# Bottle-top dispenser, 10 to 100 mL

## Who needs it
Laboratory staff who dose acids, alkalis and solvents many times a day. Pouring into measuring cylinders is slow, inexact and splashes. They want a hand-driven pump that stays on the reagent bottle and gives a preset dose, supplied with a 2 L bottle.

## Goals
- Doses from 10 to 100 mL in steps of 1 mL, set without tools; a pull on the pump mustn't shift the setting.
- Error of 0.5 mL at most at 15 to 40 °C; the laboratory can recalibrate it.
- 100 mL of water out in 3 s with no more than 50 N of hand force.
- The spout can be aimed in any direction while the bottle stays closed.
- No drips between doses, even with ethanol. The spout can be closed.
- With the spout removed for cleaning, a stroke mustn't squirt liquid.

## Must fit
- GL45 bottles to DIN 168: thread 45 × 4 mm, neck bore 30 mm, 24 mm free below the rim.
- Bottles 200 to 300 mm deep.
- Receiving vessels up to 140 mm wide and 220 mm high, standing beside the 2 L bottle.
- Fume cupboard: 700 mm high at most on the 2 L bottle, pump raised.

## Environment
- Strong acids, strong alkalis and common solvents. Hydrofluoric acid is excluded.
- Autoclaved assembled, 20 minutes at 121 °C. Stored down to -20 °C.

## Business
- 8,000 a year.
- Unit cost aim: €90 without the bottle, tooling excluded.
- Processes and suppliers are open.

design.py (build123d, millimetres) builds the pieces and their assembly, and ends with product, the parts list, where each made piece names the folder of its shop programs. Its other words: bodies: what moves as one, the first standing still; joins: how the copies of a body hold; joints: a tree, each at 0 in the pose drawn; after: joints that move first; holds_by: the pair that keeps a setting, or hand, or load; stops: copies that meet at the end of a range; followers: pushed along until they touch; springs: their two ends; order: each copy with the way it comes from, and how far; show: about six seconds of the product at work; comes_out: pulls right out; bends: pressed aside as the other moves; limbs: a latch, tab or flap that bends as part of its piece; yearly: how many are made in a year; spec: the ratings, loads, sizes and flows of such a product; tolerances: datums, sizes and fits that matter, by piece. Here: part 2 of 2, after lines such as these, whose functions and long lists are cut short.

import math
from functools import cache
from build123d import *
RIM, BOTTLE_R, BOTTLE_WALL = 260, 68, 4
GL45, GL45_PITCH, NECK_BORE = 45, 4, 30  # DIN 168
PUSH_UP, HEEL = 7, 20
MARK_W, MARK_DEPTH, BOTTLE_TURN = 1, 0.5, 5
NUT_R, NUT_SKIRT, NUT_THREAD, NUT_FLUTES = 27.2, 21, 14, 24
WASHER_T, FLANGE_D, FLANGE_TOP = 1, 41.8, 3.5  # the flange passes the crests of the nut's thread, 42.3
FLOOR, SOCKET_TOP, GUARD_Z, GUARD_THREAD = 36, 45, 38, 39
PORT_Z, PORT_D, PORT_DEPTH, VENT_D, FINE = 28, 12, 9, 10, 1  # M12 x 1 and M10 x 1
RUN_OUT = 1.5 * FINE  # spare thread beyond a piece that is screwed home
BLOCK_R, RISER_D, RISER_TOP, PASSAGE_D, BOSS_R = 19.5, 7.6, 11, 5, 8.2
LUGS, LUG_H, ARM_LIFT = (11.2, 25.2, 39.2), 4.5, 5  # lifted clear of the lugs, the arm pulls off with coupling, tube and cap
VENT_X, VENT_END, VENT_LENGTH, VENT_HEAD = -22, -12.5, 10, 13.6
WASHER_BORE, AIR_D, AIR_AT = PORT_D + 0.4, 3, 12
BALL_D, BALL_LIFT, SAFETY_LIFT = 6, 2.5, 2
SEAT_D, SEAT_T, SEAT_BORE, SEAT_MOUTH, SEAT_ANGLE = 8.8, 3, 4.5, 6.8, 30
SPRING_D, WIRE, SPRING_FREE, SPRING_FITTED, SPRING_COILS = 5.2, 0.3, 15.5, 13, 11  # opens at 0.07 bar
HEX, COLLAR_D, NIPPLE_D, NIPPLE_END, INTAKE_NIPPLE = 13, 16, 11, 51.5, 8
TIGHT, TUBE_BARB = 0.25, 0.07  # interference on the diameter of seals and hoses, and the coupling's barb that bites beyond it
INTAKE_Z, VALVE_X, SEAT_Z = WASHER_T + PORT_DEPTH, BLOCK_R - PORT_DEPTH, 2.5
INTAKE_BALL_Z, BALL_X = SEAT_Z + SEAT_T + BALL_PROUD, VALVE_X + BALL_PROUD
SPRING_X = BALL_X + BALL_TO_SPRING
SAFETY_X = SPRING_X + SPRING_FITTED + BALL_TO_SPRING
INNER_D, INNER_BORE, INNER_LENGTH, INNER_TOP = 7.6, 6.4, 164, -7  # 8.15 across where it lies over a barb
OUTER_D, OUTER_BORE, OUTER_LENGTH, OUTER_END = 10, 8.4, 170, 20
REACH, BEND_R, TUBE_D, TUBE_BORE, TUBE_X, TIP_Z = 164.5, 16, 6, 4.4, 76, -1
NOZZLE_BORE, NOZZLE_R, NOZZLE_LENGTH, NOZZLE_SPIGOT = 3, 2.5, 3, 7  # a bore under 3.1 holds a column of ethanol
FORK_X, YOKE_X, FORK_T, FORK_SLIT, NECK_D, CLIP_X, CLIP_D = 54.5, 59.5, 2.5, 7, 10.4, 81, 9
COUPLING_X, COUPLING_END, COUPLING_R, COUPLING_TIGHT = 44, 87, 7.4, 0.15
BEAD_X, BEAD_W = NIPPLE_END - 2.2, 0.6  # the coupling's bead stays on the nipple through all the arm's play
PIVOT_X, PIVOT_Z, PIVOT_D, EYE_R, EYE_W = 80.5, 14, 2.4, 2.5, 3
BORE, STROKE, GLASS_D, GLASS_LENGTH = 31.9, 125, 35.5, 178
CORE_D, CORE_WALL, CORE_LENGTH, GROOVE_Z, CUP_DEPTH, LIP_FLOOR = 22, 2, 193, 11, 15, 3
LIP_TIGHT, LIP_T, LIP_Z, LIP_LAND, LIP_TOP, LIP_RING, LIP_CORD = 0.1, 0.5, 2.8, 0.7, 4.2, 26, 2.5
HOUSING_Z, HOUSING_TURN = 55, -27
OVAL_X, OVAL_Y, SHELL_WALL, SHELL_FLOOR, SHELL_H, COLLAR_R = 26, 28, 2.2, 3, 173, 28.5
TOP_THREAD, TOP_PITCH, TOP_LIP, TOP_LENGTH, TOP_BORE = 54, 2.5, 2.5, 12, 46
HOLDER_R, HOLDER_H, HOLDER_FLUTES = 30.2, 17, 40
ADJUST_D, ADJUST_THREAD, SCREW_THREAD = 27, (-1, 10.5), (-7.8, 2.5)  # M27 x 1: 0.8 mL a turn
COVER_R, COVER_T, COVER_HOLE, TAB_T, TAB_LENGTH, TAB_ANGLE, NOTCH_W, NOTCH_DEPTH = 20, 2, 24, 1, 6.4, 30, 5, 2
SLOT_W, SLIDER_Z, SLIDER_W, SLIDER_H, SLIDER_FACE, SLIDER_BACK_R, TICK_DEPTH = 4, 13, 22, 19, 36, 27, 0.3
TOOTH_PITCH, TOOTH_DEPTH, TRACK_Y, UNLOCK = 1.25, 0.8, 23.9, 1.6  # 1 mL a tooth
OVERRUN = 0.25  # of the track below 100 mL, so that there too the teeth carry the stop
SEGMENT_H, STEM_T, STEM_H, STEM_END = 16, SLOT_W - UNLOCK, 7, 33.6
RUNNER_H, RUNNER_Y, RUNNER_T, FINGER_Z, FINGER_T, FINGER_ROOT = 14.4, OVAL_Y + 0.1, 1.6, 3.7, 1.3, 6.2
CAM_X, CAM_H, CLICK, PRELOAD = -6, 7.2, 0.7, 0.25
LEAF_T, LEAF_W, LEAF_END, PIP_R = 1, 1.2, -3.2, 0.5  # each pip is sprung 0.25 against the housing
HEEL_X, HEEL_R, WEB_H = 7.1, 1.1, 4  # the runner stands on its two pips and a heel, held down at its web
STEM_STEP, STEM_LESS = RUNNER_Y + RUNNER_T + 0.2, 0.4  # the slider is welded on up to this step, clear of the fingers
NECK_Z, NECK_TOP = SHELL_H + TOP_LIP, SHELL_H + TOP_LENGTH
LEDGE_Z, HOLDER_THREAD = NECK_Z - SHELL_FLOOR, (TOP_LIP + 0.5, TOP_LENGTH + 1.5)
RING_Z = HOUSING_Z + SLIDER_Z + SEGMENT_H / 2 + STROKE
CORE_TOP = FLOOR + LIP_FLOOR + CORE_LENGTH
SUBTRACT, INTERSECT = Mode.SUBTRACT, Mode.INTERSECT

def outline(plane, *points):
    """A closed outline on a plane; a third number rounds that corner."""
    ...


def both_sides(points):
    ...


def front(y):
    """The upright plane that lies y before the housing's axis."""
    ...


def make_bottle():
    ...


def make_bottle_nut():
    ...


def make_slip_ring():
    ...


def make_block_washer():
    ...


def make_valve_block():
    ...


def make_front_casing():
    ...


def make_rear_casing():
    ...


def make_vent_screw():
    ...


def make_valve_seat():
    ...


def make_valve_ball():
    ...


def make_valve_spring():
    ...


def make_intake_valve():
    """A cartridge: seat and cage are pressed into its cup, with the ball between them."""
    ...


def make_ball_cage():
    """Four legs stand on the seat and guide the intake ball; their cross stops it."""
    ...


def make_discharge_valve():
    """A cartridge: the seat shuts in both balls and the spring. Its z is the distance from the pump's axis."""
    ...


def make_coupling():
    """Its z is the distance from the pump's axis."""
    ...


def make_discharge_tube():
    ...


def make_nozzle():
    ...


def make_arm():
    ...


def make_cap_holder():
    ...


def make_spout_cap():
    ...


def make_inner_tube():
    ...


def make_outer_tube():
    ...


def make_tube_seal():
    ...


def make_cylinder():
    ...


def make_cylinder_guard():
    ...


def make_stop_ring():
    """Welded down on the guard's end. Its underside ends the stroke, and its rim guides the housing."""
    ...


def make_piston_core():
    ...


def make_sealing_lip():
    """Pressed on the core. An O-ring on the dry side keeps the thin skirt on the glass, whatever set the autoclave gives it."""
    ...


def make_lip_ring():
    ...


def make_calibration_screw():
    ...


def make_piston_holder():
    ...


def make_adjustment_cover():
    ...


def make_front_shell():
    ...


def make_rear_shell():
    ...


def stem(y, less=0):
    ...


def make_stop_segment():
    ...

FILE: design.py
def make_detent_runner():
    """Two fingers click over the slider's cam. Two leaves rub on the housing, so that the unlocked slider stays put."""
    top, spine, leaf_z = RUNNER_H / 2, FINGER_ROOT + 2.4, (RUNNER_H - LEAF_W) / 2
    half = [(FINGER_ROOT, FINGER_Z, 0.4), (CAM_X + 1, FINGER_Z), (CAM_X, CAM_H / 2 - CLICK - PRELOAD), (CAM_X - 1, FINGER_Z), (CAM_X - 1, FINGER_Z + FINGER_T),
            (FINGER_ROOT, FINGER_Z + FINGER_T, 0.4), (FINGER_ROOT, top - LEAF_W, 0.4), (LEAF_END, top - LEAF_W), (LEAF_END, top), (spine, top, 1.5)]
    web = [(SLOT_W / 2 + 0.3, WEB_H / 2), (FINGER_ROOT, WEB_H / 2, 0.4)]
    with BuildPart() as runner:
        extrude(outline(front(RUNNER_Y), *web, *half, *[(x, -z, *r) for x, z, *r in reversed(web + half)]), RUNNER_T, dir=(0, -1, 0))
        with Locations((HEEL_X, -RUNNER_Y, 0)):
            Sphere(HEEL_R)
        for side in (1, -1):
            relief = [(LEAF_END, LEAF_T), (FINGER_ROOT, LEAF_T), (FINGER_ROOT + 0.9, RUNNER_T), (LEAF_END, RUNNER_T)]
            extrude(outline(Plane.XY.offset(side * leaf_z), *[(x, -RUNNER_Y - t) for x, t in relief]), LEAF_W / 2 + 0.45, both=True, mode=SUBTRACT)
            lug = both_sides([(SLOT_W / 2 - 0.1, -RUNNER_Y), (SLOT_W / 2 - 0.3, 2 - RUNNER_Y)])  # in the slot
            extrude(outline(Plane.XY.offset(side * leaf_z), *lug), LEAF_W / 2, both=True)
            with Locations((LEAF_END + LEAF_W / 2, -RUNNER_Y, side * leaf_z)):
                Sphere(PIP_R)
    return runner.part


SLIDER_BACK = Pos(-UNLOCK / 2, SLIDER_BACK_R - OVAL_Y - 0.25)
SLIDER_X = -0.3


def make_volume_slider():
    bow, crown = 70, 45
    with BuildPart() as slider:
        with BuildSketch(front(SLIDER_FACE + 0.5)) as face:
            with Locations((SLIDER_X, 0)):
                Rectangle(SLIDER_W - 1, SLIDER_H)
            for side in (1, -1):
                with Locations((SLIDER_X, side * (bow - SLIDER_H / 2 + 0.4))):
                    Circle(bow, mode=INTERSECT)
            fillet(face.vertices(), 2.6)
        extrude(amount=-12, taper=-2.5)
        with Locations((SLIDER_X, crown - SLIDER_FACE, 0)):
            Cylinder(crown, 2 * SLIDER_H, mode=INTERSECT)
        fillet(slider.faces().sort_by(Axis.Y)[0].edges(), 1.6)
        pointer = [(-SLIDER_W / 2 + 0.6, -3.2), (-SLIDER_W / 2 + 0.6, 3.2), (-SLIDER_W / 2 - 2.6, 0)]
        extrude(outline(front(OVAL_Y - 4), *pointer), 5, dir=(0, -1, 0), taper=2)
        with Locations(SLIDER_BACK):
            Cylinder(SLIDER_BACK_R, 2 * SLIDER_H, mode=SUBTRACT)
        with BuildSketch(front(STEM_END)), Locations((SLIDER_X, 0)):
            RectangleRounded(SLIDER_W - 3.6, RUNNER_H + 0.2, 1.5)
        extrude(amount=-10, taper=-1, mode=SUBTRACT)
        with BuildSketch(front(STEM_STEP)), Locations((-UNLOCK / 2, 0)):
            Rectangle(STEM_T + 2.6, STEM_H + 2.6)
        extrude(amount=STEM_END - STEM_STEP + 0.1, taper=-1)
        with BuildSketch(front(RUNNER_Y + RUNNER_T)), Locations((SLOT_W / 2 + 0.4, 0)):  # this rib bears on the runner's web
            Rectangle(3, 1.2)
        extrude(amount=STEM_END - RUNNER_Y - RUNNER_T + 0.1, taper=-1)
        extrude(stem(STEM_END, STEM_LESS), 5, dir=(0, 1, 0), mode=SUBTRACT)  # ultrasonic shear joint, at its size after welding
        eave = CAM_H / 2 - 1.2 * CLICK / (UNLOCK / 2)
        cam = [(0, CAM_H / 2), (-1.2, eave), (-1.2, -eave), (0, -CAM_H / 2), (1.2, -eave), (1.2, eave)]
        extrude(outline(front(RUNNER_Y + 0.1), *[(CAM_X - UNLOCK / 2 + x, z) for x, z in cam]), STEM_END - RUNNER_Y, taper=-0.6)
    return slider.part


PUMP = Pos(0, 0, RIM)
PORT = PUMP * Pos(0, 0, PORT_Z) * Rot(0, 90, 0)
HOUSING = PUMP * Pos(0, 0, HOUSING_Z) * Rot(0, 0, HOUSING_TURN)
SLIDER = HOUSING * Pos(0, 0, SLIDER_Z)

if __name__ == "__main__":
    seat, ball = make_valve_seat(), make_valve_ball()
    assembly = Compound(children=[
        Rot(0, 0, BOTTLE_TURN) * make_bottle(),  # Bottle-1
        PUMP * make_bottle_nut(),  # Bottle nut-1
        PUMP * Pos(0, 0, FLANGE_TOP) * make_slip_ring(),  # Slip ring-1
        PUMP * make_block_washer(),  # Block washer-1
        PUMP * make_valve_block(),  # Valve block-1
        PUMP * make_front_casing(),  # Front casing-1
        PUMP * make_rear_casing(),  # Rear casing-1
        PORT * Pos(0, 0, VENT_X) * Rot(180, 0, 0) * make_vent_screw(),  # Vent screw-1
        PUMP * make_intake_valve(),  # Intake valve-1
        PUMP * Pos(0, 0, SEAT_Z) * seat,  # Valve seat-1
        PUMP * Pos(0, 0, INTAKE_BALL_Z) * ball,  # Valve ball-1
        PUMP * Pos(0, 0, SEAT_Z + SEAT_T) * make_ball_cage(),  # Ball cage-1
        PORT * make_discharge_valve(),  # Discharge valve-1
        PORT * Pos(0, 0, VALVE_X - SEAT_T) * seat,  # Valve seat-2
        PORT * Pos(0, 0, BALL_X) * ball,  # Valve ball-2
        PORT * Pos(0, 0, SPRING_X) * make_valve_spring(),  # Valve spring-1
        PORT * Pos(0, 0, SAFETY_X) * ball,  # Valve ball-3
        PORT * make_coupling(),  # Coupling-1
        PUMP * make_arm(),  # Arm-1
        PUMP * make_discharge_tube(),  # Discharge tube-1
        PUMP * Pos(REACH, 0, TIP_Z) * make_nozzle(),  # Nozzle-1
        PUMP * make_cap_holder(),  # Cap holder-1
        PUMP * make_spout_cap(),  # Spout cap-1
        PUMP * Pos(0, 0, INNER_TOP - INNER_LENGTH) * make_inner_tube(),  # Inner tube-1
        PUMP * Pos(0, 0, INNER_TOP - INNER_LENGTH) * make_tube_seal(),  # Tube seal-1
        Pos(0, 0, OUTER_END) * make_outer_tube(),  # Outer tube-1
        PUMP * Pos(0, 0, FLOOR) * make_cylinder(),  # Cylinder-1
        PUMP * make_cylinder_guard(),  # Cylinder guard-1
        PUMP * Pos(0, 0, RING_Z) * make_stop_ring(),  # Stop ring-1
        HOUSING * make_front_shell(),  # Front shell-1
        HOUSING * make_rear_shell(),  # Rear shell-1
        SLIDER * make_stop_segment(),  # Stop segment-1
        SLIDER * make_detent_runner(),  # Detent runner-1
        SLIDER * make_volume_slider(),  # Volume slider-1
        PUMP * Pos(0, 0, FLOOR + LIP_FLOOR) * make_sealing_lip(),  # Sealing lip-1
        PUMP * Pos(0, 0, FLOOR + LIP_FLOOR + LIP_Z) * make_lip_ring(),  # Lip ring-1
        PUMP * Pos(0, 0, FLOOR + LIP_FLOOR) * make_piston_core(),  # Piston core-1
        PUMP * Pos(0, 0, CORE_TOP) * make_calibration_screw(),  # Calibration screw-1
        HOUSING * Pos(0, 0, SHELL_H) * make_piston_holder(),  # Piston holder-1
        HOUSING * Pos(0, 0, SHELL_H + HOLDER_H - COVER_T) * make_adjustment_cover(),  # Adjustment cover-1
    ])


def made(name, material, finish, *threads, **more):
    return name, {"folder": name.lower().replace(" ", "_"), "material": material, "finish": finish, **({"threads": threads} if threads else {}), **more}


def thread(male, d, pitch, start, end):
    """Along the piece's z, or from point to point."""
    start, end = [(0, 0, p) if isinstance(p, (int, float)) else p for p in (start, end)]
    return {"male": male, "d": d, "pitch": pitch, "from": start, "to": end}


def at(place, *point):
    return [round(v, 3) for v in (place * Pos(*point)).position]


def step(copy, way, travel):
    return {"put": [copy], "from": way, "travel": travel}


def act(name, joint, start, end, grip, place, hold, by, curve):
    return {"act": name, "joint": joint, "from": start, "to": end, "grip": grip, "at": place, "hold": hold, "by": by, "curve": curve, "source": "worked"}


def limb(name, copy, root, axis, angle, *spans):
    return {"name": name, "of": copy, "at": root, "axis": axis, "range": [0, angle], "box": [[min(s) for s in spans], [max(s) for s in spans]]}


NUT_TURN, HOLDER_TURN = 360 * (NUT_THREAD - 2) / GL45_PITCH, 360 * (TOP_LENGTH - HOLDER_THREAD[0]) / TOP_PITCH
CAP_OPEN, CAP_SWING = 82, 93  # it hangs plumb; it meets the bottle
TELESCOPE_UP, PULL_OFF = RIM + INNER_TOP - OUTER_END - OUTER_LENGTH, 22
KNOB, GRIP = at(SLIDER, 0, -SLIDER_FACE, 0), at(HOUSING, -OVAL_X, -2, 50)
WHITE, BLUE, NATURAL, MILKY, GLASS = "#eceeee plastic", "#1560b4 plastic", "#e4e6e2 plastic", "#e6eaf2 plastic", "borosilicate glass 3.3"
ABOVE, BELOW, OUT, BACK = [0, 0, 1], [0, 0, -1], [1, 0, 0], [-1, 0, 0]
RIGHT, INWARD, OUTWARD = (at(Rot(0, 0, HOUSING_TURN), *way) for way in ((1, 0, 0), (0, 1, 0), (0, -1, 0)))
LIMBS = []  # each with what it presses on
for which, side, axis in (("upper", 1, INWARD), ("lower", -1, OUTWARD)):
    depth, between = (-RUNNER_Y - 2, 2.1 - RUNNER_Y), side * (FINGER_Z + FINGER_T + 0.5)
    finger = at(SLIDER, FINGER_ROOT, -RUNNER_Y - RUNNER_T / 2, side * (FINGER_Z + FINGER_T / 2))
    leaf = at(SLIDER, FINGER_ROOT, -RUNNER_Y - LEAF_T / 2, side * (RUNNER_H - LEAF_W) / 2)
    LIMBS += [(limb(f"{which} finger", "Detent runner-1", finger, axis, 5, (CAM_X - 1.5, FINGER_ROOT - 0.1), depth, (side * 2.5, between)), "Volume slider-1"),
              (limb(f"{which} leaf", "Detent runner-1", leaf, ABOVE, 3, (LEAF_END - 0.5, FINGER_ROOT - 0.1), depth, (between, side * RUNNER_H)), "Front shell-1")]
for which, side, axis in (("far", 1, OUT), ("near", -1, BACK)):
    prong = at(PUMP, FORK_X + FORK_T / 2, side * (NECK_D / 2 + 1), PORT_Z + FORK_SLIT)
    LIMBS += [(limb(f"{which} prong", "Arm-1", prong, axis, 4, (FORK_X - 0.5, FORK_X + FORK_T + 0.5), (side * 4, side * 8),
                    (PORT_Z - ARM_LIFT - 6, PORT_Z + FORK_SLIT - 0.5)), "Coupling-1")]

product = {
    "name": "Bottle-top dispenser, 10 to 100 mL",
    "yearly": 8000,
    "pieces": dict([
        made("Bottle", GLASS, "clear", thread(True, GL45, GL45_PITCH, RIM - 17, RIM - 2)),
        made("Bottle nut", "PP", WHITE, thread(False, GL45, GL45_PITCH, -NUT_THREAD, -1)),
        made("Slip ring", "PTFE", WHITE),
        made("Block washer", "PTFE", WHITE),
        made("Valve block", "PFA", NATURAL, thread(True, GUARD_THREAD, FINE, GUARD_Z - RUN_OUT, SOCKET_TOP),
             thread(False, PORT_D, FINE, WASHER_T, INTAKE_Z + RUN_OUT), thread(False, PORT_D, FINE, (BLOCK_R, 0, PORT_Z), (VALVE_X - RUN_OUT, 0, PORT_Z)),
             thread(False, VENT_D, FINE, (-BLOCK_R, 0, PORT_Z), (VENT_END, 0, PORT_Z))),
        made("Front casing", "PP", WHITE),
        made("Rear casing", "PP", WHITE),
        made("Vent screw", "PP", WHITE, thread(True, VENT_D, FINE, -VENT_LENGTH, 0)),
        made("Intake valve", "PFA", NATURAL, thread(True, PORT_D, FINE, 0, INTAKE_Z)),
        made("Ball cage", "PFA", NATURAL),
        made("Discharge valve", "PFA", NATURAL, thread(True, PORT_D, FINE, VALVE_X, BLOCK_R + 1)),
        made("Valve seat", "ceramic Al2O3", WHITE),
        ("Valve ball", {"bought": "alumina precision ball 6 mm, grade 10", "material": "ceramic Al2O3", "finish": WHITE, "grams": 0.44}),
        made("Valve spring", "platinum-iridium", "stainless steel"),
        made("Coupling", "PFA", NATURAL),
        made("Arm", "PP", WHITE),
        made("Discharge tube", "FEP", MILKY, flexible=True),
        made("Nozzle", "PFA", MILKY),
        made("Cap holder", "PP", BLUE),
        made("Spout cap", "PFA", NATURAL),
        made("Inner tube", "FEP", MILKY, flexible=True),
        made("Tube seal", "PFA", NATURAL),
        made("Outer tube", "FEP", MILKY),
        made("Cylinder", GLASS, "clear"),
        made("Cylinder guard", "PP medical", NATURAL, thread(False, GUARD_THREAD, FINE, GUARD_Z, SOCKET_TOP)),
        made("Stop ring", "PP", WHITE),
        made("Front shell", "PP", WHITE, thread(True, TOP_THREAD, TOP_PITCH, NECK_Z, NECK_TOP)),
        made("Rear shell", "PP", WHITE),
        made("Stop segment", "PP-GF30", "dark grey plastic"),
        made("Detent runner", "PP-GF30", "dark grey plastic"),
        made("Volume slider", "PP", BLUE),
        made("Sealing lip", "PFA", NATURAL),
        ("Lip ring", {"bought": f"ORING {LIP_RING}x{LIP_CORD}", "material": "rubber FKM", "finish": "black rubber"}),
        made("Piston core", GLASS, "clear"),
        made("Calibration screw", "PP", WHITE, thread(True, ADJUST_D, FINE, *SCREW_THREAD)),
        made("Piston holder", "PP", WHITE, thread(False, TOP_THREAD, TOP_PITCH, *HOLDER_THREAD), thread(False, ADJUST_D, FINE, *ADJUST_THREAD)),
        made("Adjustment cover", "PP", WHITE),
    ]),
    "bodies": {
        "bottle": ["Bottle-1"],
        "nut": ["Bottle nut-1"],
        "pump": ["Valve block-1", "Slip ring-1", "Block washer-1", "Front casing-1", "Rear casing-1", "Vent screw-1", "Intake valve-1", "Valve seat-1",
                 "Ball cage-1", "Discharge valve-1", "Valve seat-2", "Valve spring-1", "Inner tube-1", "Tube seal-1", "Cylinder-1", "Cylinder guard-1",
                 "Stop ring-1"],
        "spout": ["Coupling-1", "Discharge tube-1", "Nozzle-1", "Cap holder-1"],
        "arm": ["Arm-1"],
        "safety ball": ["Valve ball-3"],
        "outer tube": ["Outer tube-1"],
        "intake ball": ["Valve ball-1"],
        "discharge ball": ["Valve ball-2"],
        "cap": ["Spout cap-1"],
        "housing": ["Front shell-1", "Rear shell-1"],
        "holder": ["Piston holder-1", "Adjustment cover-1"],
        "piston": ["Calibration screw-1", "Piston core-1", "Sealing lip-1", "Lip ring-1"],  # the core can turn in the screw's cup
        "runner": ["Detent runner-1"],
        "slider": ["Volume slider-1", "Stop segment-1"],
    },
    "joins": [
        ["Cylinder-1", "Valve block-1", "press"], ["Stop ring-1", "Cylinder guard-1", "weld"], ["Front casing-1", "Rear casing-1", "snap"],
        ["Intake valve-1", "Valve seat-1", "press"], ["Ball cage-1", "Intake valve-1", "press"], ["Discharge valve-1", "Valve seat-2", "press"],
        ["Nozzle-1", "Discharge tube-1", "press"], ["Arm-1", "Coupling-1", "snap"], ["Discharge tube-1", "Coupling-1", "press"],
        ["Cap holder-1", "Coupling-1", "snap"], ["Spout cap-1", "Cap holder-1", "snap"],
        ["Inner tube-1", "Intake valve-1", "press"], ["Tube seal-1", "Inner tube-1", "press"],
        ["Front shell-1", "Rear shell-1", "snap"], ["Volume slider-1", "Stop segment-1", "weld"], ["Sealing lip-1", "Piston core-1", "snap"],
        ["Piston core-1", "Calibration screw-1", "snap"], ["Adjustment cover-1", "Piston holder-1", "snap"],
    ],
    "joints": [
        {"name": "nut", "type": "screw", "on": "bottle", "moves": "nut", "at": at(PUMP), "axis": ABOVE, "pitch": GL45_PITCH, "range": [0, NUT_TURN], "comes_out": True},
        {"name": "swivel", "type": "hinge", "on": "nut", "moves": "pump", "at": at(PUMP), "axis": ABOVE, "holds_by": ["Block washer-1", "Bottle-1"]},
        # the bottle's floor ends the range; out of the bottle the tube draws out to 330
        {"name": "telescope", "type": "slide", "on": "pump", "moves": "outer tube", "at": [0, 0, OUTER_END + OUTER_LENGTH / 2], "axis": ABOVE,
         "range": [PUSH_UP + BOTTLE_WALL - OUTER_END, TELESCOPE_UP], "holds_by": ["Tube seal-1", "Outer tube-1"]},
        {"name": "stroke", "type": "turn-slide", "on": "pump", "moves": "housing", "at": at(HOUSING), "axis": ABOVE, "range": [0, STROKE],
         "holds_by": ["Sealing lip-1", "Cylinder-1"]},
        {"name": "volume", "type": "slide", "on": "housing", "moves": "runner", "at": at(SLIDER, 0, -OVAL_Y, 0), "axis": ABOVE, "range": [-OVERRUN, STROKE],
         "after": {"lock": UNLOCK}, "holds_by": ["upper leaf", "Front shell-1"]},
        {"name": "lock", "type": "slide", "on": "runner", "moves": "slider", "at": at(SLIDER, 0, -OVAL_Y, 0), "axis": RIGHT, "range": [0, UNLOCK],
         "holds_by": ["Detent runner-1", "Volume slider-1"]},
        {"name": "holder", "type": "screw", "on": "housing", "moves": "holder", "at": at(HOUSING, 0, 0, SHELL_H), "axis": ABOVE, "pitch": TOP_PITCH,
         "range": [0, HOLDER_TURN], "comes_out": True},
        # set with the cover off, within 540 degrees either way; further down it leaves its ribs, then its thread
        {"name": "calibration", "type": "screw", "on": "holder", "moves": "piston", "at": at(PUMP, 0, 0, CORE_TOP), "axis": BELOW, "pitch": FINE,
         "range": [-540, 2700], "comes_out": True, "after": {"stroke.slide": 10}, "holds_by": ["Calibration screw-1", "Piston holder-1"]},
        {"name": "intake", "type": "slide", "on": "pump", "moves": "intake ball", "at": at(PUMP, 0, 0, INTAKE_BALL_Z), "axis": ABOVE,
         "range": [0, BALL_LIFT], "holds_by": "load"},
        # the ball has no stop: it floats on the spring, about 1 up with water
        {"name": "discharge", "type": "slide", "on": "pump", "moves": "discharge ball", "at": at(PORT, 0, 0, BALL_X), "axis": OUT,
         "range": [0, BALL_LIFT], "holds_by": "load"},
        {"name": "safety", "type": "slide", "on": "pump", "moves": "safety ball", "at": at(PORT, 0, 0, SAFETY_X), "axis": OUT, "range": [0, SAFETY_LIFT]},
        {"name": "coupling", "type": "slide", "on": "pump", "moves": "spout", "at": at(PORT, 0, 0, NIPPLE_END - 3), "axis": OUT, "range": [0, PULL_OFF],
         "comes_out": True, "after": {"arm": ARM_LIFT}, "holds_by": ["Coupling-1", "Discharge valve-1"]},
        {"name": "arm", "type": "slide", "on": "spout", "moves": "arm", "at": at(PORT, 0, 0, YOKE_X), "axis": ABOVE, "range": [0, ARM_LIFT],
         "holds_by": ["Arm-1", "Coupling-1"]},
        {"name": "cap", "type": "hinge", "on": "spout", "moves": "cap", "at": at(PUMP, PIVOT_X, 0, PIVOT_Z), "axis": [0, 1, 0], "range": [0, CAP_SWING],
         "holds_by": ["Spout cap-1", "Discharge tube-1"]},
    ],
    "stops": [
        {"joint": "stroke.slide", "at": 0, "between": ["Sealing lip-1", "Valve block-1"]},
        {"joint": "stroke.slide", "at": STROKE, "between": ["Stop segment-1", "Stop ring-1"]},
        {"joint": "volume", "at": -OVERRUN, "between": ["Stop segment-1", "Front shell-1"]},
        {"joint": "volume", "at": STROKE, "between": ["Stop segment-1", "Stop ring-1"]},
        {"joint": "lock", "at": 0, "between": ["Stop segment-1", "Front shell-1"]},
        {"joint": "lock", "at": UNLOCK, "between": ["Stop segment-1", "Front shell-1"]},
        {"joint": "intake", "at": 0, "between": ["Valve ball-1", "Valve seat-1"]},
        {"joint": "intake", "at": BALL_LIFT, "between": ["Valve ball-1", "Ball cage-1"]},
        {"joint": "discharge", "at": 0, "between": ["Valve ball-2", "Valve seat-2"]},
        {"joint": "safety", "at": SAFETY_LIFT, "between": ["Valve ball-3", "Discharge valve-1"]},
        {"joint": "coupling", "at": 0, "between": ["Coupling-1", "Discharge valve-1"]},
        {"joint": "arm", "at": 0, "between": ["Arm-1", "Coupling-1"]},
    ],
    "limbs": [entry for entry, _ in LIMBS],
    "followers": [*[{"joint": entry["name"], "between": [entry["name"], other], "toward": -1} for entry, other in LIMBS],
                  {"joint": "safety", "between": ["Valve ball-3", "Coupling-1"], "toward": 1}],
    "bends": [["Discharge tube-1", "Arm-1"]],
    "springs": [{"copy": "Valve spring-1", "from": ["discharge ball", at(PORT, 0, 0, SPRING_X)], "to": ["safety ball", at(PORT, 0, 0, SPRING_X + SPRING_FITTED)]}],
    "tolerances": {  # the two sliding seals stay tight at their limits
        "Tube seal": {"features": [{"at": [(OUTER_BORE + TIGHT) / 2, 0, -1.3], "size": [0, 0.12]}]},
        "Coupling": {"features": [{"at": [0, 0, BEAD_X - BEAD_W / 2], "d": NIPPLE_D - COUPLING_TIGHT, "size": [-0.05, 0.05]}]},
        "Discharge valve": {"features": [{"at": [0, NIPPLE_D / 2, BEAD_X], "size": [-0.05, 0.05]}]},
    },
    "order": [
        {"put": ["Valve block-1"]}, step("Slip ring-1", ABOVE, 45), step("Bottle nut-1", ABOVE, 70), step("Cylinder guard-1", ABOVE, 12),
        step("Cylinder-1", ABOVE, 182), step("Stop ring-1", ABOVE, 16), step("Front casing-1", OUT, 40), step("Rear casing-1", BACK, 40),
        step("Vent screw-1", BACK, 20), step("Block washer-1", BELOW, 25),
        {"group": "intake valve", "steps": [{"put": ["Intake valve-1"]}, step("Valve seat-1", ABOVE, 12), step("Valve ball-1", ABOVE, 12),
                                            step("Ball cage-1", ABOVE, 10)]},
        step("@intake valve", BELOW, 38),
        {"group": "discharge valve", "steps": [{"put": ["Discharge valve-1"]}, step("Valve ball-3", BACK, 25), step("Valve spring-1", BACK, 20),
                                               step("Valve ball-2", BACK, 8), step("Valve seat-2", BACK, 5)]},
        step("@discharge valve", OUT, 35),
        {"group": "front shell", "steps": [{"put": ["Front shell-1"]}, step("Stop segment-1", INWARD, 40), step("Detent runner-1", OUTWARD, 12),
                                           step("Volume slider-1", OUTWARD, 12)]},
        step("@front shell", OUTWARD, 60), step("Rear shell-1", INWARD, 40),
        step("Coupling-1", OUT, PULL_OFF), step("Arm-1", ABOVE, 42), step("Discharge tube-1", OUT, 100), step("Nozzle-1", BELOW, 10),
        {"group": "cap", "steps": [{"put": ["Cap holder-1"]}, step("Spout cap-1", BELOW, 12)]}, step("@cap", BELOW, 30),
        {"group": "piston", "steps": [{"put": ["Sealing lip-1"]}, step("Lip ring-1", ABOVE, 16), step("Piston core-1", ABOVE, 20),
                                      step("Calibration screw-1", ABOVE, 20), step("Piston holder-1", ABOVE, 20)]},
        step("@piston", ABOVE, 210), step("Adjustment cover-1", ABOVE, 8),
        step("Inner tube-1", BELOW, 18), step("Tube seal-1", BELOW, 10), step("Outer tube-1", BELOW, 110), step("Bottle-1", BELOW, 245),
    ],
    "show": [
        {"move": {"cap": CAP_OPEN}, "seconds": 0.6},
        {"move": {"intake": BALL_LIFT}, "seconds": 0.1}, {"move": {"stroke.slide": STROKE}, "seconds": 1.4},
        {"move": {"intake": 0, "discharge": BALL_LIFT}, "seconds": 0.1}, {"move": {"stroke.slide": 0}, "seconds": 1.4},
        {"move": {"discharge": 0, "lock": UNLOCK}, "seconds": 0.2}, {"move": {"volume": STROKE / 2}, "seconds": 0.7}, {"move": {"lock": 0}, "seconds": 0.2},
        {"move": {"intake": BALL_LIFT}, "seconds": 0.1}, {"move": {"stroke.slide": STROKE / 2}, "seconds": 0.7},
        {"move": {"intake": 0, "discharge": BALL_LIFT}, "seconds": 0.1}, {"move": {"stroke.slide": 0}, "seconds": 0.7},
    ],
    "spec": {
        "size": [240, 136, 505],
        "mates": [["Bottle-1", "GL45 neck"], ["Bottle nut-1", "GL45 cap"]],
        "wetted": ["Bottle-1", "Outer tube-1", "Tube seal-1", "Inner tube-1", "Intake valve-1", "Valve seat-1", "Valve seat-2", "Valve ball-1", "Valve ball-2",
                   "Valve ball-3", "Ball cage-1", "Valve block-1", "Block washer-1", "Cylinder-1", "Sealing lip-1", "Valve spring-1", "Discharge valve-1",
                   "Coupling-1", "Discharge tube-1", "Nozzle-1", "Spout cap-1"],
        "meets": ["water", "ethanol", "autoclave"], "range_c": [-20, 121], "bar": 0.5,  # from storage to autoclave; it pumps at 15 to 40 C
        "flows": [
            {"of": "water", "bar": 0.5, "in": [0, 0, OUTER_END + 10], "out": at(PUMP, 0, 0, PORT_Z), "open": {"intake": BALL_LIFT}, "shut": {"intake": 0}},
            {"of": "water", "bar": 0.5, "in": at(PUMP, 0, 0, PORT_Z), "out": at(PUMP, REACH, 0, TIP_Z - NOZZLE_LENGTH + 1),
             "open": {"discharge": BALL_LIFT, "cap": CAP_OPEN}, "shut": {"discharge": 0, "cap": CAP_OPEN}},
            {"of": "air", "bar": 0.01, "in": at(PUMP, VENT_X - 1, 0, PORT_Z), "out": at(PUMP, 0, AIR_AT, -3)},
        ],
        "loads": [{"joint": "stroke.slide", "newtons": 40}, {"in": "Cylinder-1", "bar": 0.5}],
        "acts": [
            act("set the intake tube", "telescope", 0, TELESCOPE_UP, "Outer tube-1", [OUTER_D / 2, 0, 60], "Inner tube-1", [["Tube seal-1", "Outer tube-1"]],
                [[0, 0], [1, 30], [TELESCOPE_UP, 25]]),
            act("screw cap", "nut", NUT_TURN, 0, "Bottle nut-1", at(PUMP, 0, -NUT_R, -10), "Bottle-1", [["Block washer-1", "Bottle-1"]],
                [[NUT_TURN, 30], [40, 60], [0, 1500]]),
            act("aim the spout", "swivel", 0, 90, "Arm-1", at(PUMP, 60, -13.8, PORT_Z), "Bottle-1",
                [["Block washer-1", "Bottle-1"], ["Slip ring-1", "Bottle nut-1"]], [[0, 0], [2, 12], [90, 10]]),
            act("uncap the spout", "cap", 0, CAP_OPEN, "Spout cap-1", at(PUMP, REACH, -4.2, -4), "Arm-1", [["Spout cap-1", "Discharge tube-1"]],
                [[0, 0], [0.1, 7], [1, 0], [CAP_OPEN, 0]]),
            act("unlock the slider", "lock", 0, UNLOCK, "Volume slider-1", KNOB, "Front shell-1", [["Detent runner-1", "Volume slider-1"]],
                [[0, 0], [0.1, 4.5], [0.75, 10], [0.9, -1], [UNLOCK, 0]]),
            act("set the volume", "volume", 0, STROKE / 2, "Volume slider-1", KNOB, "Front shell-1", [["Detent runner-1", "Front shell-1"]],
                [[0, 0], [0.5, 1], [STROKE / 2, 1]]),
            act("lock the slider", "lock", UNLOCK, 0, "Volume slider-1", KNOB, "Front shell-1", [["Detent runner-1", "Volume slider-1"]],
                [[UNLOCK, 0], [1.5, 4.5], [0.85, 10], [0.7, -1], [0, 0]]),
            act("fill the cylinder", "stroke.slide", 0, STROKE, "Front shell-1", GRIP, "Bottle-1", [["Sealing lip-1", "Cylinder-1"], "suction"],
                [[0, 0], [1, 25], [5, 22], [STROKE, 22]]),
            act("dispense", "stroke.slide", STROKE, 0, "Piston holder-1", at(HOUSING, 0, -25, SHELL_H + HOLDER_H), "Bottle-1",
                [["Sealing lip-1", "Cylinder-1"], "back pressure"], [[STROKE, 0], [STROKE - 1, 22], [STROKE - 5, 40], [0, 40]]),
            act("cap the spout", "cap", CAP_OPEN, 0, "Spout cap-1", at(PUMP, REACH, -4.2, -4), "Arm-1", [["Spout cap-1", "Discharge tube-1"]],
                [[CAP_OPEN, 0], [1, 0], [0, 12]]),
            act("unscrew the piston holder", "holder", 0, HOLDER_TURN, "Piston holder-1", at(HOUSING, HOLDER_R, 0, SHELL_H + 8), "Front shell-1",
                [["Piston holder-1", "Front shell-1"], ["Sealing lip-1", "Cylinder-1"]], [[0, 600], [20, 180], [HOLDER_TURN, 160]]),
            act("pull off the lifted arm", "coupling", 0, PULL_OFF, "Arm-1", at(PUMP, 60, -13.8, PORT_Z), "Rear casing-1",
                [["Coupling-1", "Discharge valve-1"]], [[0, 0], [0.1, 40], [1.6, 30], [2.1, 0], [PULL_OFF, 0]]),
        ],
    },
}
